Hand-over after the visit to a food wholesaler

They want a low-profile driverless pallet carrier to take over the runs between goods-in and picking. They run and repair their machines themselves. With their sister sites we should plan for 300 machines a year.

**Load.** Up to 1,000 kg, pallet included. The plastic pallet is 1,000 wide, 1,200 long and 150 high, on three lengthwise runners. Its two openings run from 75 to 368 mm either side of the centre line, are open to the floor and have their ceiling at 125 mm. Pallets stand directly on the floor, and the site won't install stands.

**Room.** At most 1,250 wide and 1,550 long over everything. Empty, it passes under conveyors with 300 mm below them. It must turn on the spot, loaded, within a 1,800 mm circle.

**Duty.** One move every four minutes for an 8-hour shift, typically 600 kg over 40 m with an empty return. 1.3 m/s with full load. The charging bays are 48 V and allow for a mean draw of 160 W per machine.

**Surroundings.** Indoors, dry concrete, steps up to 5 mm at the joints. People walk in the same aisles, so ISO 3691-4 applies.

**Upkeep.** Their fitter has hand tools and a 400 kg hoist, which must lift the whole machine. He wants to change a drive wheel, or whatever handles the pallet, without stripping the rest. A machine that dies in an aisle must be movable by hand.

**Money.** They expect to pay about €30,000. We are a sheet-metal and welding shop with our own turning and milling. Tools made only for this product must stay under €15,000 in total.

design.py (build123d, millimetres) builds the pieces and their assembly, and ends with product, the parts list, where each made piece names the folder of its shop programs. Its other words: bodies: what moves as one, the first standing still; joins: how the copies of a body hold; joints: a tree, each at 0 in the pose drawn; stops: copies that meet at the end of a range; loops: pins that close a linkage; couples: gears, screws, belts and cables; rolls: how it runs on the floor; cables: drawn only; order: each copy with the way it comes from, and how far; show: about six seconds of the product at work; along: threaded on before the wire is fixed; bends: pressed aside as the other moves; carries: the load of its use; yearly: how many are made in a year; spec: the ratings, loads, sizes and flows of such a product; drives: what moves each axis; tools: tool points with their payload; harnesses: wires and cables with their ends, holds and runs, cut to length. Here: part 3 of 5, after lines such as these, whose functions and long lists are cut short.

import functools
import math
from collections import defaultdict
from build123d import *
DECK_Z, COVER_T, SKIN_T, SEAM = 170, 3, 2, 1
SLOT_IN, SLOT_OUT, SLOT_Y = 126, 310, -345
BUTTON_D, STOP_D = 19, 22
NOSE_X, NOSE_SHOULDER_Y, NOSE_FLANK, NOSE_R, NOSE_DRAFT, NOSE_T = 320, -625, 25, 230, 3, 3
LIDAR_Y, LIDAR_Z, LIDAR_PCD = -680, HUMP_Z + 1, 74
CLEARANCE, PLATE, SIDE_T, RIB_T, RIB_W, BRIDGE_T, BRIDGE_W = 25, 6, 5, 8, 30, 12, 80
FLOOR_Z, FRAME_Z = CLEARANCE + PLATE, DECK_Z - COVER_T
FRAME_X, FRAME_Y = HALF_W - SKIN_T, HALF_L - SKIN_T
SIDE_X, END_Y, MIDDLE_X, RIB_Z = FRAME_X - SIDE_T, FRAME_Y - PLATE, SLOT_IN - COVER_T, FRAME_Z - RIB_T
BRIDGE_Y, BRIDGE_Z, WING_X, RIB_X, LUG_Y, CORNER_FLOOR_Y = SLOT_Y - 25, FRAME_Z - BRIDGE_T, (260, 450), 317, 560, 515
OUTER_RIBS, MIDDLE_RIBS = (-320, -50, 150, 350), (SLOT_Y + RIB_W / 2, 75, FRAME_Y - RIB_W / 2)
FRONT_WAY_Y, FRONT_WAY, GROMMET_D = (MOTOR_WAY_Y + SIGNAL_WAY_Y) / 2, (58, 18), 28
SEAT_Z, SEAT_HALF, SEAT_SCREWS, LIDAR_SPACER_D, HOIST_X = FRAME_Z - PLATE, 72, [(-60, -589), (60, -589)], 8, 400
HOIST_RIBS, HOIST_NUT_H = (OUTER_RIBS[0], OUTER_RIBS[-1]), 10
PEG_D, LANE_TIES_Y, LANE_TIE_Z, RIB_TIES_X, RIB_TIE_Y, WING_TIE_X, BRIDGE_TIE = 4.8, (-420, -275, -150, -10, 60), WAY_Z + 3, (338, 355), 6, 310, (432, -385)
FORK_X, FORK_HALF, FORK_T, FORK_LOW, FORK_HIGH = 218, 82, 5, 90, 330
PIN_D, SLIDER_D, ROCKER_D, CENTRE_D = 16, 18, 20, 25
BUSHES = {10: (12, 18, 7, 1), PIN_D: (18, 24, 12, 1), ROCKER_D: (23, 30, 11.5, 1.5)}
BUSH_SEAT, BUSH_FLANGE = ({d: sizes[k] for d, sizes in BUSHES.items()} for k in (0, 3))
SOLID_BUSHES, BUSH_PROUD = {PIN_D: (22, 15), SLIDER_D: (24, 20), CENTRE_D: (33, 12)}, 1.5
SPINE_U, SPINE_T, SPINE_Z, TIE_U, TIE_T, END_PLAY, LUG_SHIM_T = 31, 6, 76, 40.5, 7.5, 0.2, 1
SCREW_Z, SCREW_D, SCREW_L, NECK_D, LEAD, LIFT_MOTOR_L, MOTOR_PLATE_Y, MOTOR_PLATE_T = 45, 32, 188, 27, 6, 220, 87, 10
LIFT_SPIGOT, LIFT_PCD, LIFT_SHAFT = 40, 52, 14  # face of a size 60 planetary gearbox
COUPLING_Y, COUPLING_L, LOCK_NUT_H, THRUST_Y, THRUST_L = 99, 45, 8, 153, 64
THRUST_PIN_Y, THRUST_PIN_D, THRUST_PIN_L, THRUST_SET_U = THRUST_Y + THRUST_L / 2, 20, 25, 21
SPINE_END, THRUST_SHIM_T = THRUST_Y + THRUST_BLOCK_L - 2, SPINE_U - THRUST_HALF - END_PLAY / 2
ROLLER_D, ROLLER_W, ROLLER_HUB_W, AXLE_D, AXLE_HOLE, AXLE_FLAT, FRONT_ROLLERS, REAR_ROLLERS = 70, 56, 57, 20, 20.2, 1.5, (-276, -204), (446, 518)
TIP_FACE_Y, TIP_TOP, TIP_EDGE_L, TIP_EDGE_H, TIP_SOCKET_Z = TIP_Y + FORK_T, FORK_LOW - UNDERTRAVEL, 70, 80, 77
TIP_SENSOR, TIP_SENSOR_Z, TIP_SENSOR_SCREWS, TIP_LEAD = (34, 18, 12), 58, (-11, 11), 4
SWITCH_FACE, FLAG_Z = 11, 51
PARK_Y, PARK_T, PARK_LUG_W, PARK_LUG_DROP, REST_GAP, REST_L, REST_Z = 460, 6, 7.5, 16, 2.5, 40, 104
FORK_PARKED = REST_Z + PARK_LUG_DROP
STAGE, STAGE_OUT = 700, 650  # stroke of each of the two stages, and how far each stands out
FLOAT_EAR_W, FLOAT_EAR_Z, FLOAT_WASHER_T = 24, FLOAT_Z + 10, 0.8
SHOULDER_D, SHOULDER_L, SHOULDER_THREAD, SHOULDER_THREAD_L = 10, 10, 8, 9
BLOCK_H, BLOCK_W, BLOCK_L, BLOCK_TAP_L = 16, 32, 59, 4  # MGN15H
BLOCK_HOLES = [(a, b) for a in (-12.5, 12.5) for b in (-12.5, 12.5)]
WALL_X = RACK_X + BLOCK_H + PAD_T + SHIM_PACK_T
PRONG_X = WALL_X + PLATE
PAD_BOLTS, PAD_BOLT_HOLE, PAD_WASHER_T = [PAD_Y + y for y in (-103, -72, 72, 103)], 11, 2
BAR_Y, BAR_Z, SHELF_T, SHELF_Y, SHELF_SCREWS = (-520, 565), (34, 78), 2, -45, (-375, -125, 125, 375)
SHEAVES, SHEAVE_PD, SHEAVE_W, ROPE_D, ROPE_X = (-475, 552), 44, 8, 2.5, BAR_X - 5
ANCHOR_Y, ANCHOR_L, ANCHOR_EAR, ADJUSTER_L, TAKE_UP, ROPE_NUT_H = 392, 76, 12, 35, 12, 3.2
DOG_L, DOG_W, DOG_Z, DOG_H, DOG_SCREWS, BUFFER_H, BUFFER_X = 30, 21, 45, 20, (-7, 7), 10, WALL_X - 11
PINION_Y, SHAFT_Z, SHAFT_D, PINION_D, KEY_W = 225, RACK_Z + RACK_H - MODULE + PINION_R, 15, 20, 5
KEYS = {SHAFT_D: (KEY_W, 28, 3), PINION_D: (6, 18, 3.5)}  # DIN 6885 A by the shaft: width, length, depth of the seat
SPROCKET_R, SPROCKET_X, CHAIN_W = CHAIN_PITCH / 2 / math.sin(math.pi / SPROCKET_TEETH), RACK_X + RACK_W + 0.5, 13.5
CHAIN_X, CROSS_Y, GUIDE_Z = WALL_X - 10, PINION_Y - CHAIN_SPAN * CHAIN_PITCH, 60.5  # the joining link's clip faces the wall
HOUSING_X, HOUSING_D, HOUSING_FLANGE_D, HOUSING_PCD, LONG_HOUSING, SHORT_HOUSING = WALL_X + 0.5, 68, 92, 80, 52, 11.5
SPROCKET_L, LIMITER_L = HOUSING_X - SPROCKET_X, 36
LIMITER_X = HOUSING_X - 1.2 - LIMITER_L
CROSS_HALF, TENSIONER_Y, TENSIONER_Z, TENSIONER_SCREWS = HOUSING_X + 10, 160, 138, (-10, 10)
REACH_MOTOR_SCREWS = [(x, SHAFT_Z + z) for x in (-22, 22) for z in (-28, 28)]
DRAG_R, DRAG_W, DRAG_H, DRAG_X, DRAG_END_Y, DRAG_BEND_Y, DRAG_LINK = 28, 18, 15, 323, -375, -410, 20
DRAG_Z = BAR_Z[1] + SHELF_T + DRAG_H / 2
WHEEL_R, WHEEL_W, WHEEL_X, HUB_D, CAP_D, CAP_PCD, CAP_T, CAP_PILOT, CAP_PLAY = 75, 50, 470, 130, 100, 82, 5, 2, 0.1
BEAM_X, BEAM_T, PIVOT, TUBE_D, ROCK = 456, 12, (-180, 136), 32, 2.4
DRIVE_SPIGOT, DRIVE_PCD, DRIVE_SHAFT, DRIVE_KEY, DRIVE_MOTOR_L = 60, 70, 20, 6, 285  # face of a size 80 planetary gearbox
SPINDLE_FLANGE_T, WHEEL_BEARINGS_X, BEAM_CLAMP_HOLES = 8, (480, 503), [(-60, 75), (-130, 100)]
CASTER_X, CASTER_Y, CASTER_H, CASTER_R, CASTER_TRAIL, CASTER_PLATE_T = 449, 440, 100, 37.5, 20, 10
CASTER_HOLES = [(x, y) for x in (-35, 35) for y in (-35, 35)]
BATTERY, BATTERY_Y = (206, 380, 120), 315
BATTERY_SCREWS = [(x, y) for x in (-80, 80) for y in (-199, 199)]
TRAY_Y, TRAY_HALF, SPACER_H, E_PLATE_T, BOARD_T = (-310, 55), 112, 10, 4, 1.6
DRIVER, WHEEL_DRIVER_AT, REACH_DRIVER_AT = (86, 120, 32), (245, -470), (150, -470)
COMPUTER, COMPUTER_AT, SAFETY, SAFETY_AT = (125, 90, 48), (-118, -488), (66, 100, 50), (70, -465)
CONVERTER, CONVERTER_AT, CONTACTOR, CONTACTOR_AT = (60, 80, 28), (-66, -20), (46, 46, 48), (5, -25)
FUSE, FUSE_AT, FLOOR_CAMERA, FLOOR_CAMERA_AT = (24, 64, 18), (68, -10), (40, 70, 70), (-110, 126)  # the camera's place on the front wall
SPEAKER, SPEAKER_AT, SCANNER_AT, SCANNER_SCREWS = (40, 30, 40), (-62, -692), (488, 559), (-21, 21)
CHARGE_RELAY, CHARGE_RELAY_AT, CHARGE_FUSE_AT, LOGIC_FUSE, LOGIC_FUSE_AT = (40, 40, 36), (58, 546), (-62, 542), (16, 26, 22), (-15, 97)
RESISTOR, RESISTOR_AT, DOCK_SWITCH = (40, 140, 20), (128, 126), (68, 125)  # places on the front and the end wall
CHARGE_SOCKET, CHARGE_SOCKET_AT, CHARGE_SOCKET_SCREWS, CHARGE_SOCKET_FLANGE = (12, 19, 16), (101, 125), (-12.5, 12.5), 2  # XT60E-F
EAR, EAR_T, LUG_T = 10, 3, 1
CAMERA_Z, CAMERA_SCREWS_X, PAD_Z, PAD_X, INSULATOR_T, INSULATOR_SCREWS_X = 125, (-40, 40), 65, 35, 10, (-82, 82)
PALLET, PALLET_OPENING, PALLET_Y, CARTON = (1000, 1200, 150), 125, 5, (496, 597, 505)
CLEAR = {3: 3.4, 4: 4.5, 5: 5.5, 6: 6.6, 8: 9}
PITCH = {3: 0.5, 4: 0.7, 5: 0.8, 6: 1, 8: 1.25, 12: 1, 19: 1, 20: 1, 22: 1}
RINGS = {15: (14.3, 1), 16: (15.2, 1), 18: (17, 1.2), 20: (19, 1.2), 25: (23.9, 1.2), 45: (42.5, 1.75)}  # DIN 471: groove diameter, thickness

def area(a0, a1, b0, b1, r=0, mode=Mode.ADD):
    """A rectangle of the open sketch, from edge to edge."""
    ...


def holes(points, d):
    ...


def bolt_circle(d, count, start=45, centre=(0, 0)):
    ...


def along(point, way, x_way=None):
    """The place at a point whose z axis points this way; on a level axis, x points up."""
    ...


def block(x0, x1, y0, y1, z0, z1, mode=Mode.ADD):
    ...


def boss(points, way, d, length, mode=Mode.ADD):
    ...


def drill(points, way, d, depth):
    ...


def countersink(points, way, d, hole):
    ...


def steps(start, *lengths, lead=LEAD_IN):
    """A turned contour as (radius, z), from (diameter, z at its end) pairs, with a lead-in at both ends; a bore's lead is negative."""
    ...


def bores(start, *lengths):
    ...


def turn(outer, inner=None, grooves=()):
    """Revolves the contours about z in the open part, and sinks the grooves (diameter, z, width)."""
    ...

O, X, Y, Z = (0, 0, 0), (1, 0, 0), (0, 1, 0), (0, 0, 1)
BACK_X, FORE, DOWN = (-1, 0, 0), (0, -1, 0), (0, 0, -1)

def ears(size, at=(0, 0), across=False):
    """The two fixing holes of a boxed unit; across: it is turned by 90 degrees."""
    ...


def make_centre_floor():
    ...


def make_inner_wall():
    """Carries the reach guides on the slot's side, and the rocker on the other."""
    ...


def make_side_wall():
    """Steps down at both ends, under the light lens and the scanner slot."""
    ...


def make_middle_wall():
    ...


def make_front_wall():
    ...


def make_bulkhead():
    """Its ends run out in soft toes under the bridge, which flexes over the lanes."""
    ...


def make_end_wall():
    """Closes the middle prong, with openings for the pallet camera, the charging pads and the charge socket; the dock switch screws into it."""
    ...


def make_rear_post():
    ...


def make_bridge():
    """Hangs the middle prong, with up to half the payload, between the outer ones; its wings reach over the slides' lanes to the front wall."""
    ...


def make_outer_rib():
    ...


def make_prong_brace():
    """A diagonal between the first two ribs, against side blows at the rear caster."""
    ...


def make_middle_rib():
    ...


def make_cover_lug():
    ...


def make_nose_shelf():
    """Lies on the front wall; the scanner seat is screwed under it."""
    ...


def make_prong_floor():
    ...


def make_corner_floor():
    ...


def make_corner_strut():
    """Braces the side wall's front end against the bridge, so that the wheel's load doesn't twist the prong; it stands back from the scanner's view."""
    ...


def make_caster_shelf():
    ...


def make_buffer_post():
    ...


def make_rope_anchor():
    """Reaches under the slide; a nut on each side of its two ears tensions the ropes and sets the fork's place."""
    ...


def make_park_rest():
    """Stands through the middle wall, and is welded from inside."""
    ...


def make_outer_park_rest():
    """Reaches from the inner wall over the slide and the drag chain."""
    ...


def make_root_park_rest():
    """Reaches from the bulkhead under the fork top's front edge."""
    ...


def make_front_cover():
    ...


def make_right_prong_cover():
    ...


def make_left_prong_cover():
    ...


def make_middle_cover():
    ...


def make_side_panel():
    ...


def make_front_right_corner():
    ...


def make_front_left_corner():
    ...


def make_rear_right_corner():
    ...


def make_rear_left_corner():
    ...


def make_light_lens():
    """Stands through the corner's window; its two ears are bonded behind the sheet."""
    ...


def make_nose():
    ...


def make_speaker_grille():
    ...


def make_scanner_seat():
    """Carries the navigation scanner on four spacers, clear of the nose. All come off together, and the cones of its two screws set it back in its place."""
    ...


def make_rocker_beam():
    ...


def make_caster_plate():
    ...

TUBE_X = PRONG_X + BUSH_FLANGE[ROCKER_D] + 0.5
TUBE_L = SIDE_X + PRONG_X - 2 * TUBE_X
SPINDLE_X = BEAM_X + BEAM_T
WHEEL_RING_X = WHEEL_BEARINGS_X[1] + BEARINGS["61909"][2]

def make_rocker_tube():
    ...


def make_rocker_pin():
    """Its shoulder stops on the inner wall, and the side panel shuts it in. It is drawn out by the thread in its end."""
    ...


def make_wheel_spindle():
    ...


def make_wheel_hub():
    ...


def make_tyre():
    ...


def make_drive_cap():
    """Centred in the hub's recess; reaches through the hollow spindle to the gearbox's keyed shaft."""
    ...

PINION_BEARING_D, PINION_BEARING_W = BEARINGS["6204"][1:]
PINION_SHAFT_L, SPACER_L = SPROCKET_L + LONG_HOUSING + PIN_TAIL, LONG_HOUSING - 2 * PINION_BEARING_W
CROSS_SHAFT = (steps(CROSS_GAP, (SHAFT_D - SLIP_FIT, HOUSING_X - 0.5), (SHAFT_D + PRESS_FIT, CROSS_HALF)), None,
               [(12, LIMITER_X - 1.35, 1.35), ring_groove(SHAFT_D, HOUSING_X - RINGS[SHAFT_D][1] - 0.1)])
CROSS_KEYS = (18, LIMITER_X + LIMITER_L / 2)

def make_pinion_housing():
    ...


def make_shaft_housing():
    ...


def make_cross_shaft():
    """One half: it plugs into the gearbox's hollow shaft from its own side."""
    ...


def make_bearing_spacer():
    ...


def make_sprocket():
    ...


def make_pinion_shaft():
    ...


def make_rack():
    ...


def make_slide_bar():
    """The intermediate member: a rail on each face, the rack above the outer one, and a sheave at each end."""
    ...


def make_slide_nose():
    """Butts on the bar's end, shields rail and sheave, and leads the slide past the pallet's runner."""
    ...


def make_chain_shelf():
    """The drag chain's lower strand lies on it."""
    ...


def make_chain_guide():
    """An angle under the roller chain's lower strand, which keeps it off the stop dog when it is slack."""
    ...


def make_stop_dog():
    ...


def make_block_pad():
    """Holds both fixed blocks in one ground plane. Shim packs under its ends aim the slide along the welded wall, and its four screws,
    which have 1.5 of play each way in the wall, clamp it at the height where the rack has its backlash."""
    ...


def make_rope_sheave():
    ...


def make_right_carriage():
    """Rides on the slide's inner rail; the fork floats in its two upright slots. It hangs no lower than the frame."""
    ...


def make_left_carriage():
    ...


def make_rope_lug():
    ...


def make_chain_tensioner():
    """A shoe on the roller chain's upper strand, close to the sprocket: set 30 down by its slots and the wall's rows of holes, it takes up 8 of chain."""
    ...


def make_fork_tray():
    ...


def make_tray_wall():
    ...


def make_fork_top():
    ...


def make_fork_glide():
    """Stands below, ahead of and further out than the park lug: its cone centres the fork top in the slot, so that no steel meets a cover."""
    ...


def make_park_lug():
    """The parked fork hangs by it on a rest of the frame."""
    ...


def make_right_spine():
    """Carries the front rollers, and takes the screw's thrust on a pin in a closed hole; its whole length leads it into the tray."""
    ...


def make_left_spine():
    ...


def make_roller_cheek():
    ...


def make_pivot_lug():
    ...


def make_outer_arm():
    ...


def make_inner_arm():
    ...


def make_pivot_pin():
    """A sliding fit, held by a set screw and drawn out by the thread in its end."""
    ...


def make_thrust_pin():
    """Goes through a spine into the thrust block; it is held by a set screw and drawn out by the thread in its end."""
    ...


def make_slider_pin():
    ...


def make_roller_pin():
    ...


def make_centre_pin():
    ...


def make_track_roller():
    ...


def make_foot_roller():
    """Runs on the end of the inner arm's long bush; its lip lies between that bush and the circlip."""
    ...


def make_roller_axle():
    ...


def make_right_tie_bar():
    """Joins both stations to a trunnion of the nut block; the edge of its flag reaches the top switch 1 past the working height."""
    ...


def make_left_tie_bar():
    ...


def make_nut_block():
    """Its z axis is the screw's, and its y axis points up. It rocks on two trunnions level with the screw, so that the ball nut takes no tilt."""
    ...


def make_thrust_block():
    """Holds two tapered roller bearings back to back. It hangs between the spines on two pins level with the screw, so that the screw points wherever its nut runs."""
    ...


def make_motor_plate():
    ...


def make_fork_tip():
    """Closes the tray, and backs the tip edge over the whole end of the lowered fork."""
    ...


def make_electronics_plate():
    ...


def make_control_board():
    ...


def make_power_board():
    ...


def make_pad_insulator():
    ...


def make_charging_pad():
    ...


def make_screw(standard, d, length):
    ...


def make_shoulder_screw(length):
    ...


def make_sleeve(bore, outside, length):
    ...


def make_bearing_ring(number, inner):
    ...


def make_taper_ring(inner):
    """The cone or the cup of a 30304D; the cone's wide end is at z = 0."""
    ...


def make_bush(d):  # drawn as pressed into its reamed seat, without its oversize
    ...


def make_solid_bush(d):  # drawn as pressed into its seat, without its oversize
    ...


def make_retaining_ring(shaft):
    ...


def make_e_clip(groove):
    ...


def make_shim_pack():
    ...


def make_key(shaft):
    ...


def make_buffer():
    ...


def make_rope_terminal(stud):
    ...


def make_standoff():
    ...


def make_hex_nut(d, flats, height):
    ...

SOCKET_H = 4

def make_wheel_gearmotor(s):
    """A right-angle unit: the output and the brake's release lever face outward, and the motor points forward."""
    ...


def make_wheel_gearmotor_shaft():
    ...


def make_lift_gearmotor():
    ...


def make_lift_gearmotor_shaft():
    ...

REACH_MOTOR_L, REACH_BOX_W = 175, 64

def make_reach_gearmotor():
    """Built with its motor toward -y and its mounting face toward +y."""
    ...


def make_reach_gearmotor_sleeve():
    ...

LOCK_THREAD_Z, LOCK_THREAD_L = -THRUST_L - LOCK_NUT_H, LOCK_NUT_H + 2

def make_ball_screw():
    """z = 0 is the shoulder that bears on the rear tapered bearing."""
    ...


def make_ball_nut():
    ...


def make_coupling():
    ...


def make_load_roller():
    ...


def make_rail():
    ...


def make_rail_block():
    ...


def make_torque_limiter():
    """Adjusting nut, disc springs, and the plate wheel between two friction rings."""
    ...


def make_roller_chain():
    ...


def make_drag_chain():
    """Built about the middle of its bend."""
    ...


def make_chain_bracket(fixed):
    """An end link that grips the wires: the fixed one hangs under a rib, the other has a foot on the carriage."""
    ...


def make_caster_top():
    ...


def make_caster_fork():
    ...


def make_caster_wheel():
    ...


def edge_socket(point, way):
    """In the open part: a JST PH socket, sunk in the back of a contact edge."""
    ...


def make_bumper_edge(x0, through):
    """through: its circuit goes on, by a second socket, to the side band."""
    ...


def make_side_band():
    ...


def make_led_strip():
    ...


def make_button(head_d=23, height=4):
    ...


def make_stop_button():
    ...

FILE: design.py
def make_navigation_scanner():
    with BuildPart() as p:
        turn([(48, 0), (48, 7), (45, 10), (32, 10), (29, 15), (29, 44), (40, 48), (48, 54), (49, 68), (46, 73), (38, 73), (36, 71)])
        drill([(x, y, 0) for x, y in bolt_circle(LIDAR_PCD, 4)], Z, 4, 9)
    return p.part


def make_corner_scanner():
    with BuildPart() as p:
        with BuildSketch():
            RectangleRounded(52, 52, 5)
            holes([(a, b) for a in SCANNER_SCREWS for b in SCANNER_SCREWS], CLEAR[4])
        extrude(amount=EAR_T)
        turn([(24, 0), (24, 32), (22, 34), (20, 58), (17, 60)])
        sockets("Corner scanner")
    return p.part


def make_pallet_camera():
    with BuildPart() as p:
        with BuildSketch(Plane.XZ):
            RectangleRounded(95, 40, 5)
        extrude(amount=20)
        boss([(x, 0, 0) for x in (-20, 0, 20)], Y, 14, 4)
        drill([(x, 0, 0) for x in CAMERA_SCREWS_X], FORE, 5, 9)
        sockets("Pallet camera")
    return p.part


SENSOR_L, SENSOR_NUT_H = 35, 4


def make_barrel_sensor():
    with BuildPart() as p:
        turn(steps(-SENSOR_L, (10, -30), (12, 0)))
    return p.part


def make_lift_switch():
    """It senses toward +z."""
    with BuildPart() as p:
        block(-4, 4, -14, 9, -5, SWITCH_FACE)
        drill([(-4, 0, 0)], X, CLEAR[3], 8)
    return p.part


def make_tip_edge():
    """The tip sensor stands at the bottom of its window."""
    with BuildPart() as p:
        with BuildSketch(Plane.XZ):
            area(-FORK_HALF, FORK_HALF, TIP_TOP - TIP_EDGE_H, TIP_TOP, 10)
        extrude(amount=-TIP_EDGE_L)
        fillet(p.edges().group_by(Axis.Y)[-1], 8)
        with BuildSketch(Plane.XZ), Locations((0, TIP_SENSOR_Z)):
            RectangleRounded(TIP_SENSOR[0] + 4, TIP_SENSOR[1] + 4, 3)
        extrude(amount=-TIP_EDGE_L, mode=Mode.SUBTRACT)
        edge_socket((0, 0, TIP_SOCKET_Z), Y)
    return p.part


def make_tip_sensor():
    with BuildPart() as p:
        Box(*TIP_SENSOR, align=(Align.CENTER, Align.CENTER, Align.MIN))
        boss([(0, y, TIP_SENSOR[2]) for y in (-4, 4)], Z, 6, 1)
        drill([(x, 0, 0) for x in TIP_SENSOR_SCREWS], Z, CLEAR[4], TIP_SENSOR[2])
    return p.part


def make_charge_socket():
    width, length, depth = CHARGE_SOCKET
    with BuildPart() as p:
        with BuildSketch():
            RectangleRounded(16, 34, 4)
            holes([(0, y) for y in CHARGE_SOCKET_SCREWS], CLEAR[3])
        extrude(amount=CHARGE_SOCKET_FLANGE)
        block(-width / 2, width / 2, -length / 2, length / 2, -depth, 0)
        with BuildSketch(Plane.XY.offset(CHARGE_SOCKET_FLANGE)):  # its rubber cap
            RectangleRounded(11, 18, 2)
        extrude(amount=1.5)
    return p.part


def make_grommet():
    with BuildPart() as p:
        turn(steps(-PLATE / 2 - 2, (GROMMET_D + 3, -PLATE / 2), (GROMMET_D, PLATE / 2), (GROMMET_D + 3, PLATE / 2 + 2)),
             bores(-PLATE / 2 - 2, (GROMMET_D - 4, PLATE / 2 + 2)))
    return p.part


def make_oval_grommet():
    with BuildPart() as p:
        for grow, z, height, mode in ((0, 0, PLATE, Mode.ADD), (3, -2, 2, Mode.ADD), (3, PLATE, 2, Mode.ADD), (-4, -2, PLATE + 4, Mode.SUBTRACT)):
            with BuildSketch(Plane.XY.offset(z - PLATE / 2)):
                SlotOverall(*(size + grow for size in FRONT_WAY))
            extrude(amount=height, mode=mode)
    return p.part


TIE_MOUNT_H = 6


def make_tie_mount(peg=0):
    """The bundle runs along its x axis."""
    with BuildPart() as p:
        block(-9, 9, -9, 9, 0, 1.5)
        block(-5, 5, -3, 3, 0, TIE_MOUNT_H)
        block(-3, 3, -3, 3, 1.5, TIE_MOUNT_H - 1.5, Mode.SUBTRACT)
        if peg:
            boss([O], DOWN, PEG_D, peg)  # without its barbs
    return p.part

# Sockets of the bought units: name -> place on the case, way out, plug, and the mouth's width and depth
PORTS = {
    "Servo driver": {"supply": ((0, 45, DRIVER[2]), Z, "XT60", 16, 9), "bus": ((0, 22, DRIVER[2]), Z, "Micro-Fit 2x2", 8, 8),
                     "resistor": ((28, -48, DRIVER[2]), Z, "XT30", 11, 6), "safety": ((0, -2, DRIVER[2]), Z, "Micro-Fit 2x4", 14, 8),
                     "encoder": ((0, -25, DRIVER[2]), Z, "Micro-Fit 2x3", 11, 8), "motor": ((0, -48, DRIVER[2]), Z, "MR60", 21, 9)},
    "Computer": {"bus": ((-50, COMPUTER[1] / 2, 32), Y, "Micro-Fit 2x2", 8, 8), "pallet": ((35, COMPUTER[1] / 2, 32), Y, "USB-C", 9, 4),
                 "lidar": ((45, -COMPUTER[1] / 2, 28), FORE, "RJ45", 14, 13), "floor": ((20, -COMPUTER[1] / 2, 28), FORE, "USB-C", 9, 4),
                 "antenna": ((-15, -COMPUTER[1] / 2, 28), FORE, "SMA", 6, 6)},
    "Safety controller": {"io": ((0, SAFETY[1] / 2, 38), Y, "Micro-Fit 2x11", 35, 8), "fields": ((0, SAFETY[1] / 2, 20), Y, "Micro-Fit 2x8", 26, 8),
                          "drives": ((0, -7, SAFETY[2]), Z, "Micro-Fit 2x10", 32, 8)},
    "Converter": {"in": ((0, 28, CONVERTER[2]), Z, "JST VH 2", 9, 9), "out": ((0, -28, CONVERTER[2]), Z, "Mini-Fit 2x2", 10, 10)},
    "Floor camera": {"usb": ((-FLOOR_CAMERA[0] / 2, -24, 7), BACK_X, "USB-C", 9, 4)},
    "Pallet camera": {"usb": ((-47.5, -10, 0), BACK_X, "USB-C", 9, 4)},
    "Battery": {"main": ((55, -BATTERY[1] / 2, 70), FORE, "XT90", 22, 11), "logic": ((-60, -BATTERY[1] / 2, 70), FORE, "Mini-Fit 2x3", 14, 10),
                "charge": ((0, BATTERY[1] / 2, 60), Y, "XT60", 16, 9)},
    **{f"{hand} wheel gearmotor": {"motor": ((-s * 56, -DRIVE_MOTOR_L, 26), FORE, "MR60", 21, 9),
                                   "encoder": ((-s * 28, -DRIVE_MOTOR_L, 26), FORE, "Micro-Fit 2x3", 11, 8)} for hand, s in (("Left", -1), ("Right", 1))},
    "Reach gearmotor": {"motor": ((-30, 46 - REACH_MOTOR_L, 12), BACK_X, "MR60", 21, 9),
                        "encoder": ((-28.5, 14 - REACH_MOTOR_L, 12), BACK_X, "Micro-Fit 2x3", 11, 8)},
    "Lift gearmotor": {"supply": ((-10, -LIFT_MOTOR_L, 21), FORE, "XT60", 16, 9), "bus": ((11, -LIFT_MOTOR_L, 21), FORE, "Micro-Fit 2x2", 8, 8),
                       "io": ((0, -LIFT_MOTOR_L, 6), FORE, "Micro-Fit 2x5", 17, 8)},
    "Corner scanner": {"io": ((-23, 0, 16), BACK_X, "JST PA 8", 19, 6)},
}
STUDS = {"Contactor": [(13, 0), (-13, 0)], "Main fuse": [(0, 20), (0, -20)], "Charge fuse": [(0, -20), (0, 20)], "Charge relay": [(0, 11), (0, -11)]}


def mouth(port):
    """A socket's mouth: its z axis is the way out, and its x axis the row of pins."""
    return along(Vector(port[0]) + Vector(port[1]) * SOCKET_H, port[1], Y if port[1][0] else X)


def sockets(unit):
    """In the open part: the shrouds of that unit's sockets."""
    for port in PORTS.get(unit, {}).values():
        with Locations(mouth(port)):
            Box(port[3] + 2, port[4] + 2, SOCKET_H + 1, align=(Align.CENTER, Align.CENTER, Align.MAX))
            Box(port[3], port[4], SOCKET_H - 1, align=(Align.CENTER, Align.CENTER, Align.MAX), mode=Mode.SUBTRACT)


def make_boxed_unit(name, size):
    width, length, height = size
    with BuildPart() as p:
        with BuildSketch():
            RectangleRounded(width, length, 3)
        extrude(amount=height)
        with BuildSketch():
            RectangleRounded(width, length + 2 * EAR, 3)
            holes(ears(size), CLEAR[4])
        extrude(amount=EAR_T)
        if name == "Computer":
            with Locations((0, 0, height)), GridLocations(8, 1, 14, 1):
                Box(4, length, 12, mode=Mode.SUBTRACT)
        if name == "Floor camera":  # ring light and lens
            for d, proud in ((58, 2), (28, 4)):
                boss([(-width / 2, 0, height / 2)], BACK_X, d, proud)
        if name == "Speaker":
            countersink([(0, -length / 2, height / 2 + 1)], Y, 32, 20)
        sockets(name)
        if name in STUDS:
            boss([(x, y, height) for x, y in STUDS[name]], Z, 6, 12)
    return p.part


def make_battery():
    width, length, height = BATTERY
    with BuildPart() as p:
        with BuildSketch():
            RectangleRounded(width, length, 5)
        extrude(amount=height)
        with BuildSketch():
            RectangleRounded(width, length + 36, 5)
            holes(BATTERY_SCREWS, CLEAR[6])
        extrude(amount=4)
        with Locations((0, -130, height), (0, 130, height)):  # recessed grips
            Box(100, 30, 16, mode=Mode.SUBTRACT)
        sockets("Battery")
    return p.part


def make_pallet():
    width, length, height = PALLET
    with BuildPart() as p:
        with BuildSketch():
            RectangleRounded(width, length, 30)
        extrude(amount=height)
        with BuildSketch(Plane.XZ):
            for s in (-1, 1):
                area(s * 75, s * 368, -height, PALLET_OPENING, 15)
        extrude(amount=length, both=True, mode=Mode.SUBTRACT)
        with BuildSketch(Plane.YZ):
            for s in (-1, 1):
                area(s * 105, s * 385, 35, PALLET_OPENING, 12)
        extrude(amount=width, both=True, mode=Mode.SUBTRACT)
        with BuildSketch(Plane.XY.offset(4)):  # cored feet and a grid deck
            for y0, y1 in ((-590, -390), (-380, -110), (-100, 100), (110, 380), (390, 590)):
                for x0, x1 in ((-490, -373), (-350, -225), (-211, -90), (-70, 70), (90, 211), (225, 350), (373, 490)):
                    area(x0, x1, y0, y1, 20)
        extrude(amount=height, mode=Mode.SUBTRACT)
    return p.part


def make_carton():
    with BuildPart() as p:
        Box(*CARTON, align=(Align.CENTER, Align.CENTER, Align.MIN))
        fillet(p.edges(), 3)
        with Locations((0, 0, CARTON[2] / 2)):
            Box(*(size - 4 for size in CARTON), mode=Mode.SUBTRACT)
        with Locations((0, 0, CARTON[2])):  # the seam between the flaps
            Box(4, CARTON[1] - 10, 2, mode=Mode.SUBTRACT)
    return p.part


# ================================================================ List of pieces
S355, S235, DC01, C45, CRMO = "structural steel S355", "mild steel S235", "steel DC01", "steel C45", "alloy steel 42CrMo4"
BLUE, BLACK, OXIDE, ZINC = "#1b3585 paint", "#17191c paint", "blackened steel", "zinc steel"
PIECES, SHAPES = {}, {}


def thread(d, start, way, length, male=False):
    return {"male": male, "d": d, "pitch": PITCH[d], "from": list(start), "to": list(Vector(start) + Vector(way) * length)}


def made(material, finish, *functions):
    for function in functions:
        folder = function.__name__.removeprefix("make_")
        name = folder.replace("_", " ").capitalize()
        PIECES[name], SHAPES[name] = {"folder": folder, "material": material, "finish": finish}, function


def bought(name, sold_as, function, *sizes, **words):
    PIECES[name], SHAPES[name] = {"bought": sold_as, **words}, functools.partial(function, *sizes)


made(S355, BLACK, make_centre_floor, make_inner_wall, make_side_wall, make_middle_wall, make_front_wall, make_bulkhead, make_end_wall,
     make_rear_post, make_bridge, make_outer_rib, make_prong_brace, make_middle_rib, make_cover_lug, make_nose_shelf, make_prong_floor, make_corner_floor,
     make_corner_strut, make_caster_shelf, make_buffer_post, make_rope_anchor, make_rocker_beam, make_caster_plate, make_rocker_tube,
     make_fork_tray, make_tray_wall, make_right_spine, make_left_spine,
     make_roller_cheek, make_pivot_lug, make_park_lug, make_fork_tip, make_park_rest, make_outer_park_rest, make_root_park_rest, make_scanner_seat)
made(S235, BLACK, make_fork_top)
made(CRMO, BLACK, make_slide_bar)
made(S355, OXIDE, make_motor_plate, make_rope_lug, make_stop_dog, make_block_pad, make_slide_nose)
made(S235, BLUE, make_front_cover, make_right_prong_cover, make_left_prong_cover, make_middle_cover)
made(DC01, BLUE, make_side_panel)
made(DC01, BLACK, make_front_right_corner, make_front_left_corner, make_rear_right_corner, make_rear_left_corner, make_chain_shelf)
made(C45, OXIDE, make_wheel_spindle, make_drive_cap, make_rocker_pin, make_cross_shaft, make_rack, make_roller_axle, make_nut_block,
     make_thrust_block, make_sprocket, make_bearing_spacer, make_rope_sheave)
made(CRMO, OXIDE, make_outer_arm, make_inner_arm, make_right_tie_bar, make_left_tie_bar, make_right_carriage, make_left_carriage,
     make_pivot_pin, make_thrust_pin, make_slider_pin, make_roller_pin, make_centre_pin, make_track_roller, make_foot_roller, make_pinion_shaft)
made("aluminium 6061-T6", "aluminium", make_wheel_hub, make_pinion_housing, make_shaft_housing, make_electronics_plate)
made("TPU", "#c8781e plastic", make_tyre)
made("ABS", BLUE, make_nose)
made("PA12", BLUE, make_speaker_grille)
made("acrylic", "#3dffc0 plastic", make_light_lens)
made("acetal (POM)", "black plastic", make_chain_tensioner, make_chain_guide, make_pad_insulator, make_fork_glide)
made("copper", "copper", make_charging_pad)
made("FR4", "green", make_control_board, make_power_board)

WHEEL_DRIVE = "servo gearmotor 48 V 1000 W 3000 rpm, 45 N m at the output, frame 80, encoder, brake 4 N m with a latching hand release, right-angle planetary gearbox 15:1"
LIFT_DRIVE = "servo gearmotor 48 V 700 W 3500 rpm, 45 N m at the output, frame 60, built-in CAN driver with STO, absolute encoder, brake 2 N m, planetary gearbox 25:1"
REACH_DRIVE = "servo gearmotor 48 V 400 W 3000 rpm, 32 N m at the output, frame 60, encoder, brake 1.3 N m, hollow-shaft hypoid gearbox 30:1"
BALL_SCREW = "ball screw 32x6 with a five-circuit centre-flange nut and wipers, 30 kN dynamic, 90 kN static, ends machined"
CASTER = "twin-wheel swivel caster 75 mm, polyurethane, 500 kg"
RAIL, LOAD_ROLLER = "profile rail MGN15 x 970 with two MGN15H blocks", "pallet-truck load roller 70x56, polyurethane, on sealed ball bearings"
for hand, s in (("Left", -1), ("Right", 1)):
    bought(f"{hand} wheel gearmotor", WHEEL_DRIVE, make_wheel_gearmotor, s, finish="#2c2f33 paint", material="steel", grams=7300,
           threads=[thread(6, (0, y, z), (-s, 0, 0), 14) for y, z in bolt_circle(DRIVE_PCD, 4)])
bought("Wheel gearmotor shaft", WHEEL_DRIVE, make_wheel_gearmotor_shaft, finish="steel", material=CRMO, grams=190)
bought("Lift gearmotor", LIFT_DRIVE, make_lift_gearmotor, finish="#2c2f33 paint", material="steel", grams=3100,
       threads=[thread(5, (x, 0, z), FORE, 10) for x, z in bolt_circle(LIFT_PCD, 4)])
bought("Lift gearmotor shaft", LIFT_DRIVE, make_lift_gearmotor_shaft, finish="steel", material=CRMO, grams=70)
bought("Reach gearmotor", REACH_DRIVE, make_reach_gearmotor, finish="#2c2f33 paint", material="steel", grams=3400,
       threads=[thread(6, (x, END_Y + CROSS_Y, z - SHAFT_Z), FORE, 14) for x, z in REACH_MOTOR_SCREWS])
bought("Reach gearmotor sleeve", REACH_DRIVE, make_reach_gearmotor_sleeve, finish="steel", material=CRMO, grams=230)
bought("Ball screw", BALL_SCREW, make_ball_screw, finish="steel", material="hardened shaft steel", threads=[thread(20, (0, 0, LOCK_THREAD_Z), Z, LOCK_THREAD_L, True)])
bought("Ball nut", BALL_SCREW, make_ball_nut, finish="steel", material="bearing steel 100Cr6")
bought("Lock nut", "precision lock nut M20x1", make_hex_nut, 20, 30, LOCK_NUT_H, finish=OXIDE, material=CRMO, threads=[thread(20, O, Z, LOCK_NUT_H)])
bought("Coupling", "steel clamp-hub Oldham coupling 40x45, bores 14 with keyways, 50 N m, 100 at peak", make_coupling, finish="steel", material="steel", grams=300)
bought("Thrust bearing cone", "steep tapered roller bearing 30304D", make_taper_ring, True, finish="steel", material="bearing steel 100Cr6")
bought("Thrust bearing cup", "steep tapered roller bearing 30304D", make_taper_ring, False, finish="steel", material="bearing steel 100Cr6")
for number, sold_as in (("6002", "BEARING 6002"), ("6204", "BEARING 6204"), ("61909", "sealed ball bearing 61909-2RS C3, 45x68x12")):
    for ring in ("inner", "outer"):
        bought(f"Bearing {number} {ring} ring", sold_as, make_bearing_ring, number, ring == "inner", finish="steel", material="bearing steel 100Cr6")
for d in BUSH_SEAT:
    bought(f"Bush {d}", f"flanged plain bush {d}x{BUSH_SEAT[d]}x{BUSHES[d][2]}, PTFE-lined steel, to ISO 3547", make_bush, d, finish="bronze", material="steel")
for d, (seat, length) in SOLID_BUSHES.items():
    bought(f"Solid bush {d}", f"plain bush {d}x{seat}x{length}, high-tensile bronze with graphite plugs, 100 MPa", make_solid_bush, d, finish="bronze", material="phosphor bronze")
for d, outside, t in ((PIN_D, 22, LUG_SHIM_T), (THRUST_PIN_D, 28, THRUST_SHIM_T)):
    bought(f"Shim ring {d}", f"shim washers DIN 988 {d}x{outside}, {t:.1f} thick or as the gap asks", make_sleeve, d + 0.1, outside, t, finish="steel", material="steel")
bought("Shim pack", "slotted alignment shims 35x30 for M8, 1 to 4 thick in steps of 0.05", make_shim_pack, finish="steel", material="stainless steel 304")
bought("Pad washer", "washer ISO 7093 M8, 8.4x24x2, 300 HV", make_sleeve, 8.4, 24, PAD_WASHER_T, finish=ZINC, material="steel")
bought("Float washer", "acetal thrust washer 10.2x18x0.8", make_sleeve, SHOULDER_D + 0.2, 18, FLOAT_WASHER_T, finish="black plastic", material="acetal (POM)")
for d in RINGS:
    bought(f"Retaining ring {d}", f"DIN 471 circlip for a shaft of {d}", make_retaining_ring, d, finish=OXIDE, material="spring steel")
bought("E-clip", "DIN6799 12", make_e_clip, 12)
bought("Axle clip", "DIN 6799 E-clip for a groove of 15", make_e_clip, 15, finish=OXIDE, material="spring steel")
for name, shaft in (("Key", SHAFT_D), ("Pinion key", PINION_D)):
    bought(name, "parallel key DIN 6885 A {0}x{0}x{1}".format(*KEYS[shaft]), make_key, shaft, finish="steel", material=C45)
bought("Scanner spacer", "spacer sleeve 4.3x8x24", make_sleeve, 4.3, LIDAR_SPACER_D, LIDAR_Z - SEAT_Z, finish=ZINC, material="steel")
bought("Buffer", "rubber buffer 14x10 with M4 stud", make_buffer, finish="black rubber", material="rubber", threads=[thread(4, O, DOWN, 6, True)])
for name, stud in (("Rope terminal", 8), ("Rope adjuster", ADJUSTER_L)):
    bought(name, f"swaged stud terminal M4x{stud} for 2.5 wire rope", make_rope_terminal, stud, finish="steel", material="stainless steel 304",
           threads=[thread(4, O, DOWN, stud, True)])
bought("Rope nut", "ISO4032 M4", make_hex_nut, 4, 7, ROPE_NUT_H)
bought("Washer", "ISO7089 M5", make_sleeve, 5.3, 10, 1)
for name, length in (("Shoulder screw", SHOULDER_L), ("Sheave screw", SHEAVE_W)):
    bought(name, f"low-head shoulder screw 10x{length}, M8x9, nylon patch", make_shoulder_screw, length, finish=OXIDE, material=CRMO,
           threads=[thread(SHOULDER_THREAD, O, DOWN, SHOULDER_THREAD_L, True)])
bought("Jam nut", "ISO4035 M8", make_hex_nut, SHOULDER_THREAD, 13, 4)
bought("Torque limiter", "friction torque limiter 50x36 with a 06B sprocket of 20 teeth, bore 15 with keyway, set to 32 N m", make_torque_limiter, finish=OXIDE, material=C45)
bought("Roller chain", "roller chain 06B-1, 184 links", make_roller_chain, finish="steel", material="steel", grams=720)
bought("Rail", RAIL, make_rail, finish=OXIDE, material="bearing steel 100Cr6")
bought("Rail block", RAIL, make_rail_block, finish="steel", material="bearing steel 100Cr6", grams=92,
       threads=[thread(3, (BLOCK_H, a, b), BACK_X, BLOCK_TAP_L) for a, b in BLOCK_HOLES])
# The roller's steel core is counted in its grams, and its two inner rings and their spacer are drawn as one sleeve
bought("Load roller", LOAD_ROLLER, make_load_roller, finish="#26282b plastic", material="TPU", grams=600)
bought("Load roller bearing", LOAD_ROLLER, make_sleeve, AXLE_D, 28, ROLLER_HUB_W, finish="steel", material="bearing steel 100Cr6")
bought("Caster top", CASTER, make_caster_top, finish=ZINC, material="steel", threads=[thread(8, (x, y, CASTER_H), DOWN, 10) for x, y in CASTER_HOLES])
bought("Caster fork", CASTER, make_caster_fork, finish=ZINC, material="steel")
bought("Caster wheel", CASTER, make_caster_wheel, finish="#26282b plastic", material="TPU", grams=850)
DRAG_CHAIN, NYLON = "energy chain 11x14, radius 28, with end brackets", {"finish": "black plastic", "material": "PA6"}
bought("Drag chain", DRAG_CHAIN, make_drag_chain, flexible=True, **NYLON)
bought("Fixed chain bracket", DRAG_CHAIN, make_chain_bracket, True, threads=[thread(4, (2, 0, RIB_Z - DRAG_Z - 2 * DRAG_R), DOWN, 9)], **NYLON)
bought("Moving chain bracket", DRAG_CHAIN, make_chain_bracket, False, **NYLON)
EDGE, RUBBER = "safety contact edge 30x20, trips in 3 mm and gives 8 more under 250 N, self-adhesive", {"finish": "black rubber", "material": "rubber EPDM"}
bought("Front bumper edge", f"{EDGE}, bent, 8k2, with a socket in its back", make_bumper_edge, NOSE_X + SEAM, False, **RUBBER)
bought("Rear bumper edge", f"{EDGE}, bent, with two sockets in its back", make_bumper_edge, WALL_X, True, **RUBBER)
bought("Side band", f"{EDGE}, 760 long, 8k2, with a socket in its back", make_side_band, **RUBBER)
bought("Tip edge", "foam safety bumper 164x80x70, trips in 5 mm and gives 40 more under 250 N, self-adhesive, 8k2, with a socket in its back", make_tip_edge,
       finish="black rubber", material="foam", grams=220)
bought("LED strip", "flexible LED strip 24 V 3 W, green, with lead", make_led_strip, finish="#b8ffe4 plastic", material="PVC")
PANEL_THREAD = [thread(BUTTON_D, O, DOWN, 14, True)]
for name, sold_as, colour, head in (("Start button", "lit push button 19 mm, 24 V 1 A", "#3dffa0", (25, 4)),
                                    ("Panel switch", "latching panel switch 19 mm, 60 V 3 A", "#111111", (24, 5)),
                                    ("Push button", "push button 19 mm, 24 V 1 A", "#d9e2dc", (24, 4)),
                                    ("Antenna", "WLAN puck antenna 19 mm with coax lead", "#111111", (22, 5))):
    bought(name, sold_as, make_button, *head, finish=f"{colour} plastic", material="PA6", grams=25, threads=PANEL_THREAD)
bought("Stop button", "emergency stop button 22 mm, two NC contacts 24 V 3 A", make_stop_button, finish="#b3261e plastic", material="PA6", grams=45,
       threads=[thread(STOP_D, O, DOWN, 14, True)])
for d in (BUTTON_D, STOP_D):
    bought(f"Panel nut M{d}", f"panel nut M{d}x1", make_hex_nut, d, d + 3, 3, finish="steel", material="brass C360", threads=[thread(d, O, Z, 3)])
DARK = {"finish": "#1a1c1e plastic", "material": "PC"}
bought("Navigation scanner", "2D navigation lidar 5 W, Ethernet lead with PoE", make_navigation_scanner, grams=450, **DARK,
       threads=[thread(4, (x, y, 0), Z, 9) for x, y in bolt_circle(LIDAR_PCD, 4)])
bought("Corner scanner", "obstacle laser scanner 24 V 2 W, two OSSD outputs, four inputs that select its field set", make_corner_scanner, grams=150, **DARK)
bought("Pallet camera", "depth camera 5 V 4 W, USB", make_pallet_camera, grams=180, **DARK, threads=[thread(5, (x, 0, 0), FORE, 9) for x in CAMERA_SCREWS_X])
INDUCTIVE = "inductive proximity switch M12, range 6 mm, 24 V PNP 200 mA"
for name, sold_as in (("Pallet sensor", "photoelectric sensor M12, 24 V PNP"), ("Reach switch", INDUCTIVE), ("Dock switch", INDUCTIVE)):
    bought(name, sold_as, make_barrel_sensor, finish="steel", material="brass C360", grams=25, threads=[thread(12, O, DOWN, 30, True)])
bought("Sensor nut", "lock nut M12x1", make_hex_nut, 12, 17, SENSOR_NUT_H, finish="steel", material="brass C360", threads=[thread(12, O, Z, SENSOR_NUT_H)])
bought("Lift switch", "inductive proximity switch 8x16x23, range 4 mm, 24 V PNP", make_lift_switch, grams=10, **DARK)
bought("Tip sensor", "photoelectric sensor 24 V PNP, background suppression", make_tip_sensor, grams=20, **DARK)
for name, sold_as, size, grams, finish in (
        ("Servo driver", "servo driver 48 V 25 A, 50 at peak, CANopen, two STO inputs, separate brake supply, encoder output, brake chopper", DRIVER, 400, "#2c2f33 paint"),
        ("Computer", "fanless industrial computer 24 V 25 W with CAN, PoE and WLAN", COMPUTER, 800, "aluminium"),
        ("Safety controller", "safety controller 24 V 3 W, two channels, speed monitor for two encoders, delayed outputs 2 A", SAFETY, 250, "#e8c414 plastic"),
        ("Floor camera", "floor code camera with ring light, reads at 100 mm, 5 V 2 W, USB", FLOOR_CAMERA, 170, "black plastic"),
        ("Speaker", "voice sounder 24 V 3 W, with lead", SPEAKER, 60, "black plastic"),
        ("Converter", "DC-DC converter 48 V to 24 V 150 W, input fused 5 A", CONVERTER, 280, "aluminium"),
        ("Contactor", "DC contactor 80 V 100 A with mirror contact, coil 24 V with suppressor", CONTACTOR, 250, "black plastic"),
        ("Charge relay", "DC relay 80 V 50 A, coil 24 V 2 W with suppressor", CHARGE_RELAY, 120, "black plastic"),
        ("Brake resistor", "aluminium-housed brake resistor 2.2 ohm 100 W, with leads", RESISTOR, 220, "aluminium"),
        ("Logic fuse", "blade fuse 58 V 7.5 A in a holder with two tabs", LOGIC_FUSE, 15, "black plastic"),
        ("Charge fuse", "fuse 58 V 30 A in a stud holder", FUSE, 60, "black plastic"),
        ("Main fuse", "fuse 58 V 50 A in a stud holder", FUSE, 60, "black plastic")):
    bought(name, sold_as, make_boxed_unit, name, size, finish=finish, material="PC" if "plastic" in finish else "aluminium 6061-T6", grams=grams,
           threads=[thread(6, (x, y, size[2]), Z, 12, True) for x, y in STUDS.get(name, [])])
bought("Battery", "LiFePO4 battery pack 48 V 28 Ah with BMS protection and thermistor, charge counter on CAN", make_battery, finish="#3b4047 paint", material="steel", grams=16000)
bought("Charge socket", "panel socket XT60E-F, 30 A, with a rubber cap", make_charge_socket, grams=12, **NYLON)
bought("Standoff", "hex standoff M3x10, male-female", make_standoff, finish="brass", material="brass C360",
       threads=[thread(3, O, DOWN, 5, True), thread(3, (0, 0, SPACER_H), DOWN, 8)])
bought("Stud nut", "ISO4032 M6", make_hex_nut, 6, 10, 5.2)
bought("Hoist nut", "hexagon weld nut M12, 19x10, uncoated, without a pilot", make_hex_nut, 12, 19, HOIST_NUT_H, finish=BLACK, material="steel",
       threads=[{**thread(12, O, Z, HOIST_NUT_H), "pitch": 1.75}])  # coarse, unlike the sensors' M12x1
bought("Grommet", "rubber grommet for a 28 hole in 6 plate", make_grommet, finish="black rubber", material="rubber")
bought("Oval grommet", "rubber grommet for a 58x18 slot in 6 plate", make_oval_grommet, finish="black rubber", material="rubber")
bought("Tie mount", "self-adhesive cable tie mount 18x18", make_tie_mount, finish="black plastic", material="PA6")
bought("Push mount", "fir-tree cable tie mount 18x18 for a 4.8 hole", make_tie_mount, PLATE, **NYLON)
bought("Pallet", "plastic pallet 1200x1000x150, three runners", make_pallet, finish="#1560b0 plastic", material="HDPE", grams=14000, prop=True)
bought("Carton", "carton 600x500x505", make_carton, finish="#a07a55 paint", material="card", grams=1400, prop=True)


# ================================================================ Where each copy goes, in the order of assembly
PLACES, BODIES = defaultdict(list), defaultdict(list, frame=[])
JOINS, JOINTS, STOPS, LOOPS, COUPLES, DRIVES, ROPES, BENDS, WHEELS = ([] for _ in range(9))
ORDER = []
SIDES = (("left", -1), ("right", 1))
CAP, BUTTON_HEAD, SUNK_HEAD, SET = "ISO4762", "ISO7380", "ISO10642", "ISO4026"
SCREW_NAMES = {CAP: "Cap screw", BUTTON_HEAD: "Button screw", SUNK_HEAD: "Countersunk screw", SET: "Set screw"}


def copy(name, body, place):
    PLACES[name].append(place)
    BODIES[body].append(f"{name}-{len(PLACES[name])}")
    return BODIES[body][-1]


def place_of(one):
    name, number = one.rsplit("-", 1)
    return PLACES[name][int(number) - 1]


def put(order, copies, way=None, travel=200, **words):
    order.append({"put": copies, **({"from": list(way), "travel": travel} if way is not None else {}), **words})


def fit(order, name, body, place, way=None, travel=200, to=(), by=None, **words):
    """Adds one copy, its step, and its joins."""
    one = copy(name, body, place)
    put(order, [one], way, travel, **words)
    JOINS.extend([one, other, by] for other in to)
    return one


def group(order, name, inner, way=None, travel=200, **words):
    order.append({"group": name, "steps": inner})
    put(order, [f"@{name}"], way, travel, **words)


def screws(order, body, standard, d, length, points, way, travel=0):
    name = f"{SCREW_NAMES[standard]} M{d}x{length}, nylon patch"
    bought(name, f"{standard} M{d}x{length}", make_screw, standard, d, length, finish=OXIDE)
    copies = [copy(name, body, along(point, tuple(way))) for point in points]
    put(order, copies, way, travel or length + 2)
    return copies


def bearing(order, number, place, shaft_body, housing_body, way, travel=30):
    rings = [copy(f"Bearing {number} inner ring", shaft_body, place), copy(f"Bearing {number} outer ring", housing_body, place)]
    put(order, rings, way, travel)
    return rings


def retaining_ring(order, d, body, point, way, shaft):
    return fit(order, f"Retaining ring {d}", body, along(point, way) * Pos(0, 0, 0.05), way, 5, [shaft], "snap")


def joint(name, kind, on, moves, at, axis, **words):
    JOINTS.append({"name": name, "type": kind, "on": on, "moves": moves, "at": list(at), "axis": list(axis), **words})


def turned(s):
    """Turns a piece that is drawn for the right side end for end, for the left."""
    return Rot(0, 0, 90 - 90 * s)


def on_side(name, s):
    """The left or the right one of two copies."""
    return f"{name}-{1 + (s > 0)}"


def at_corner(s, end, z):
    """Takes a level piece that is drawn for the rear right corner to any corner."""
    return Pos(0, 0, z) * Rot(90 - 90 * end, 90 - 90 * s, 0)


def weld_frame():
    """MAG fillet welds in a jig; those under the deck covers are laid from below."""
    def weld(name, place, to, way=Z, travel=200):
        return fit(ORDER, name, "frame", place, way, travel, to, "weld")

    floor = fit(ORDER, "Centre floor", "frame", Pos(0, 0, CLEARANCE))
    bulkhead = weld("Bulkhead", Pos(0, SLOT_Y - RIB_T / 2, 0), [floor])
    front = weld("Front wall", Pos(0, -END_Y - PLATE / 2, 0), [floor])
    middles = [weld("Middle wall", Pos(s * (MIDDLE_X - PLATE / 2), 0, 0), [floor, bulkhead]) for _, s in SIDES]
    weld("End wall", Pos(0, END_Y + PLATE / 2, 0), [floor, *middles])
    for (_, s), middle in zip(SIDES, middles):
        weld("Park rest", Pos(s * (MIDDLE_X - PLATE), PARK_Y, REST_Z) * turned(s), [middle], (s, 0, 0), 30)
        weld("Root park rest", Pos(s * FORK_X, SLOT_Y, FORK_PARKED - FORK_T) * Rot(0, 0, 90), [bulkhead], Y, 30)
    walls, struts = {}, []
    for _, s in SIDES:
        out, inward = (s, 0, 0), (-s, 0, 0)
        inner = weld("Inner wall", Pos(s * (WALL_X + PLATE / 2), 0, 0), [floor, front], out)
        for y in BUFFER_POSTS:
            weld("Buffer post", Pos(s * BUFFER_X, y, DOG_Z) * turned(s), [inner], inward, 30)
        weld("Outer park rest", Pos(s * WALL_X, PARK_Y, REST_Z) * turned(-s), [inner], inward, 30)
        weld("Rope anchor", Pos(s * ROPE_X, ANCHOR_Y, CLEARANCE + RIB_T / 2) * turned(s), [inner], inward, 30)
        weld("Rear post", Pos(0, END_Y + PLATE / 2, 0) * turned(s), [inner])
        between = [weld("Prong floor", Pos(s * (PRONG_X + SIDE_X) / 2, 225, CLEARANCE), [inner]),
                   *[weld("Corner floor", at_corner(s, end, CLEARANCE + PLATE / 2), [inner], out) for end in (-1, 1)],
                   weld("Caster shelf", Pos(s * CASTER_X, CASTER_Y, CASTER_H) * turned(s), [inner])]
        struts.append(weld("Corner strut", Pos(0, -CORNER_FLOOR_Y - PLATE / 2, 0) * turned(s), [between[1]]))
        walls[s] = [inner, weld("Side wall", Pos(s * (SIDE_X + SIDE_T / 2), 0, 0), [*between, struts[-1]], out)]
        for y in OUTER_RIBS:
            if y in HOIST_RIBS:  # the nut is welded on before the rib goes into the jig
                bench = []
                rib = fit(bench, "Outer rib", "frame", Pos(0, y, RIB_Z) * turned(s))
                fit(bench, "Hoist nut", "frame", along((s * HOIST_X, y, RIB_Z), DOWN), DOWN, 30, [rib], "weld")
                group(ORDER, rib.lower(), bench, Z)
                JOINS.extend([rib, wall, "weld"] for wall in walls[s])
            else:
                weld("Outer rib", Pos(0, y, RIB_Z) * turned(s), walls[s])
        weld("Prong brace", at_corner(s, 1, FRAME_Z - SIDE_T / 2), walls[s])
        weld("Cover lug", Pos(0, LUG_Y, RIB_Z) * turned(s), [inner])
    weld("Bridge", Pos(0, 0, BRIDGE_Z), [bulkhead, front, *middles, *walls[-1], *walls[1], *struts])
    weld("Nose shelf", Pos(0, 0, FRAME_Z - PLATE), [front])
    for y in MIDDLE_RIBS[1:]:
        weld("Middle rib", Pos(0, y, BRIDGE_Z), middles)


BUFFER_POSTS = (BAR_Y[0] - BUFFER_H - PLATE / 2, BAR_Y[0] + DOG_L + STAGE + BUFFER_H + PLATE / 2)

def fit_caster(order, name, on, x, y):
    axle = (x, y + CASTER_TRAIL, CASTER_R)
    wheels = copy("Caster wheel", f"{name} wheels", along(axle, X))
    put(order, [copy("Caster top", on, Pos(x, y, 0)), copy("Caster fork", name, Pos(x, y, 0)), wheels], DOWN, 120)
    screws(order, on, CAP, 8, 20, [(x + a, y + b, CASTER_H + CASTER_PLATE_T) for a, b in CASTER_HOLES], Z)
    joint(f"{name} swivel", "hinge", on, name, (x, y, CASTER_H - 14), Z)
    joint(f"{name} roll", "hinge", name, f"{name} wheels", axle, X)
    WHEELS.append([f"{name} roll", wheels])


def fit_running_gear(side, s):
    out, inward, rocker, wheel, bench = (s, 0, 0), (-s, 0, 0), f"{side} rocker", f"{side} wheel", []

    def on_axle(x):
        return along((s * x, 0, WHEEL_R), out)

    beam = fit(bench, "Rocker beam", rocker, Pos(s * (BEAM_X + BEAM_T / 2), 0, 0))
    tube = fit(bench, "Rocker tube", rocker, along((s * TUBE_X, *PIVOT), out), out, 160, [beam], "weld")
    fit(bench, "Caster plate", rocker, Pos(s * CASTER_X, -CASTER_Y, CASTER_H), DOWN, 30, [beam], "weld")
    for x, way, towards in ((TUBE_X, inward, out), (TUBE_X + TUBE_L, out, inward)):
        fit(bench, f"Bush {ROCKER_D}", rocker, along((s * x, *PIVOT), towards), way, 15, [tube], "press")
    drive = [copy(f"{side.title()} wheel gearmotor", rocker, Pos(s * BEAM_X, 0, WHEEL_R)), copy("Wheel gearmotor shaft", wheel, on_axle(BEAM_X))]
    put(bench, drive, inward, 120)
    spindle = fit(bench, "Wheel spindle", rocker, on_axle(SPINDLE_X), out, 60)
    screws(bench, rocker, SUNK_HEAD, 6, 30, [(s * (SPINDLE_X + SPINDLE_FLANGE_T), *p) for p in bolt_circle(DRIVE_PCD, 4, centre=(0, WHEEL_R))], out)
    hub_steps = []
    hub = fit(hub_steps, "Wheel hub", wheel, on_axle(WHEEL_X))
    tyre = fit(hub_steps, "Tyre", wheel, on_axle(WHEEL_X), to=[hub], by="overmould", in_place="poured")
    for x, way in zip(WHEEL_BEARINGS_X, (inward, out)):
        JOINS.append([bearing(hub_steps, "61909", on_axle(x), rocker, wheel, way)[1], hub, "press"])
    group(bench, wheel, hub_steps, out, 60)
    retaining_ring(bench, 45, rocker, (s * WHEEL_RING_X, 0, WHEEL_R), out, spindle)
    fit(bench, "Drive cap", wheel, on_axle(WHEEL_X + WHEEL_W), out, 60)
    screws(bench, wheel, SUNK_HEAD, 6, 16, [(s * (WHEEL_X + WHEEL_W + CAP_T), *p) for p in bolt_circle(CAP_PCD, 6, 90, (0, WHEEL_R))], out)
    fit_caster(bench, f"{side} front caster", rocker, s * CASTER_X, -CASTER_Y)
    for y, z, angle in ((BRIDGE_Y, BRIDGE_Z, -ROCK), (OUTER_RIBS[1], RIB_Z, ROCK)):
        buffer = fit(ORDER, "Buffer", "frame", along((s * (BEAM_X + BEAM_T / 2), y, z), DOWN), DOWN, 10)
        STOPS.append({"joint": rocker, "at": angle, "between": [beam, buffer]})
    group(ORDER, rocker, bench, DOWN)
    fit(ORDER, "Rocker pin", "frame", along((s * WALL_X, *PIVOT), out), out, 170)
    joint(rocker, "hinge", "frame", rocker, (s * CASTER_X, *PIVOT), X, range=[-ROCK, ROCK], holds_by="load")
    joint(wheel, "hinge", rocker, wheel, (s * (WHEEL_X + WHEEL_W / 2), 0, WHEEL_R), X)
    WHEELS.append([wheel, tyre])
    DRIVES.append({"joint": wheel, "by": drive, "rated": 45, "peak": 106, "speed": 1146, "brake": True})  # 3.2 N m x 15 x 0.94 at 21 A, peak at 50 A; 1.5 m/s


def housing_screws(s, y, travel=0):
    screws(ORDER, "frame", CAP, 5, 12, [(s * (HOUSING_X + SHORT_HOUSING), *p) for p in bolt_circle(HOUSING_PCD, 4, centre=(y, SHAFT_Z))], (s, 0, 0), travel)


def fit_cross_shaft():
    """Each half is built on the bench with its limiter and bearing, and plugged in through the inner wall."""
    body, limiters = "cross shaft", {}
    drive = [copy("Reach gearmotor", "frame", Pos(0, CROSS_Y, SHAFT_Z) * turned(-1)), copy("Reach gearmotor sleeve", body, along((0, CROSS_Y, SHAFT_Z), X))]
    put(ORDER, drive, path=[[0, 320, 0], [0, 0, 200]])
    screws(ORDER, "frame", CAP, 6, 16, [(x, -FRAME_Y, z) for x, z in REACH_MOTOR_SCREWS], FORE)
    for side, s in SIDES:
        out, inward, bench = (s, 0, 0), (-s, 0, 0), []
        place = along((0, CROSS_Y, SHAFT_Z), out)
        shaft = fit(bench, "Cross shaft", body, place)
        fit(bench, "Key", body, place * Pos(0, 0, CROSS_KEYS[1]), Z, 10)
        limiters[s] = fit(bench, "Torque limiter", body, place * Pos(0, 0, LIMITER_X), inward, CROSS_HALF)
        fit(bench, "E-clip", body, along((s * (LIMITER_X - 0.02), CROSS_Y, SHAFT_Z), inward, DOWN), Z, 40, [shaft], "snap")
        retaining_ring(bench, SHAFT_D, body, (s * CROSS_SHAFT[2][1][1], CROSS_Y, SHAFT_Z), out, shaft)
        JOINS.append([bearing(bench, "6002", place * Pos(0, 0, HOUSING_X), body, "frame", out)[0], shaft, "press"])
        fit(bench, "Key", body, place * Pos(0, 0, CROSS_KEYS[0]), Z, 10)
        fit(bench, "Shaft housing", "frame", place * Pos(0, 0, HOUSING_X), out, 20)
        group(ORDER, f"{side} half shaft", bench, path=[[s * 45, 0, 0], [0, -13, 10], [s * 495, 0, 0]])
        housing_screws(s, CROSS_Y)
    joint(body, "hinge", "frame", body, (0, CROSS_Y, SHAFT_Z), X)
    # 32 N m on pinions of radius 15; the forks go twice as fast with half the force. A blocked fork slips its limiter at 2100 N on its rack.
    DRIVES.append({"joint": "reach", "by": drive, "rated": 2100, "peak": 4200, "speed": 157, "brake": True})
    return limiters


def fit_pinion(s, body):
    """Both bearings are pressed on by their inner rings, against sprocket and spacer; the unit then goes in through the inner wall."""
    out, bench = (s, 0, 0), []
    place, seat = (along((s * x, PINION_Y, SHAFT_Z), out) for x in (SPROCKET_X, HOUSING_X))
    shaft = fit(bench, "Pinion shaft", body, place)
    fit(bench, "Pinion key", body, place * Pos(0, 0, SPROCKET_L / 2), Z, 20)
    sprocket = fit(bench, "Sprocket", body, place, out, 80)
    JOINS.append([bearing(bench, "6204", seat, body, "frame", out, 60)[0], shaft, "press"])
    fit(bench, "Bearing spacer", body, seat * Pos(0, 0, PINION_BEARING_W), out, 50)
    fit(bench, "Pinion housing", "frame", seat, out, 60)
    JOINS.append([bearing(bench, "6204", seat * Pos(0, 0, PINION_BEARING_W + SPACER_L), body, "frame", out)[0], shaft, "press"])
    retaining_ring(bench, PINION_D, body, (s * (HOUSING_X + LONG_HOUSING), PINION_Y, SHAFT_Z), out, shaft)
    group(ORDER, body, bench, path=[[s * 45, 0, 0], [0, 0, 150]])
    housing_screws(s, PINION_Y, 60)
    return shaft, sprocket
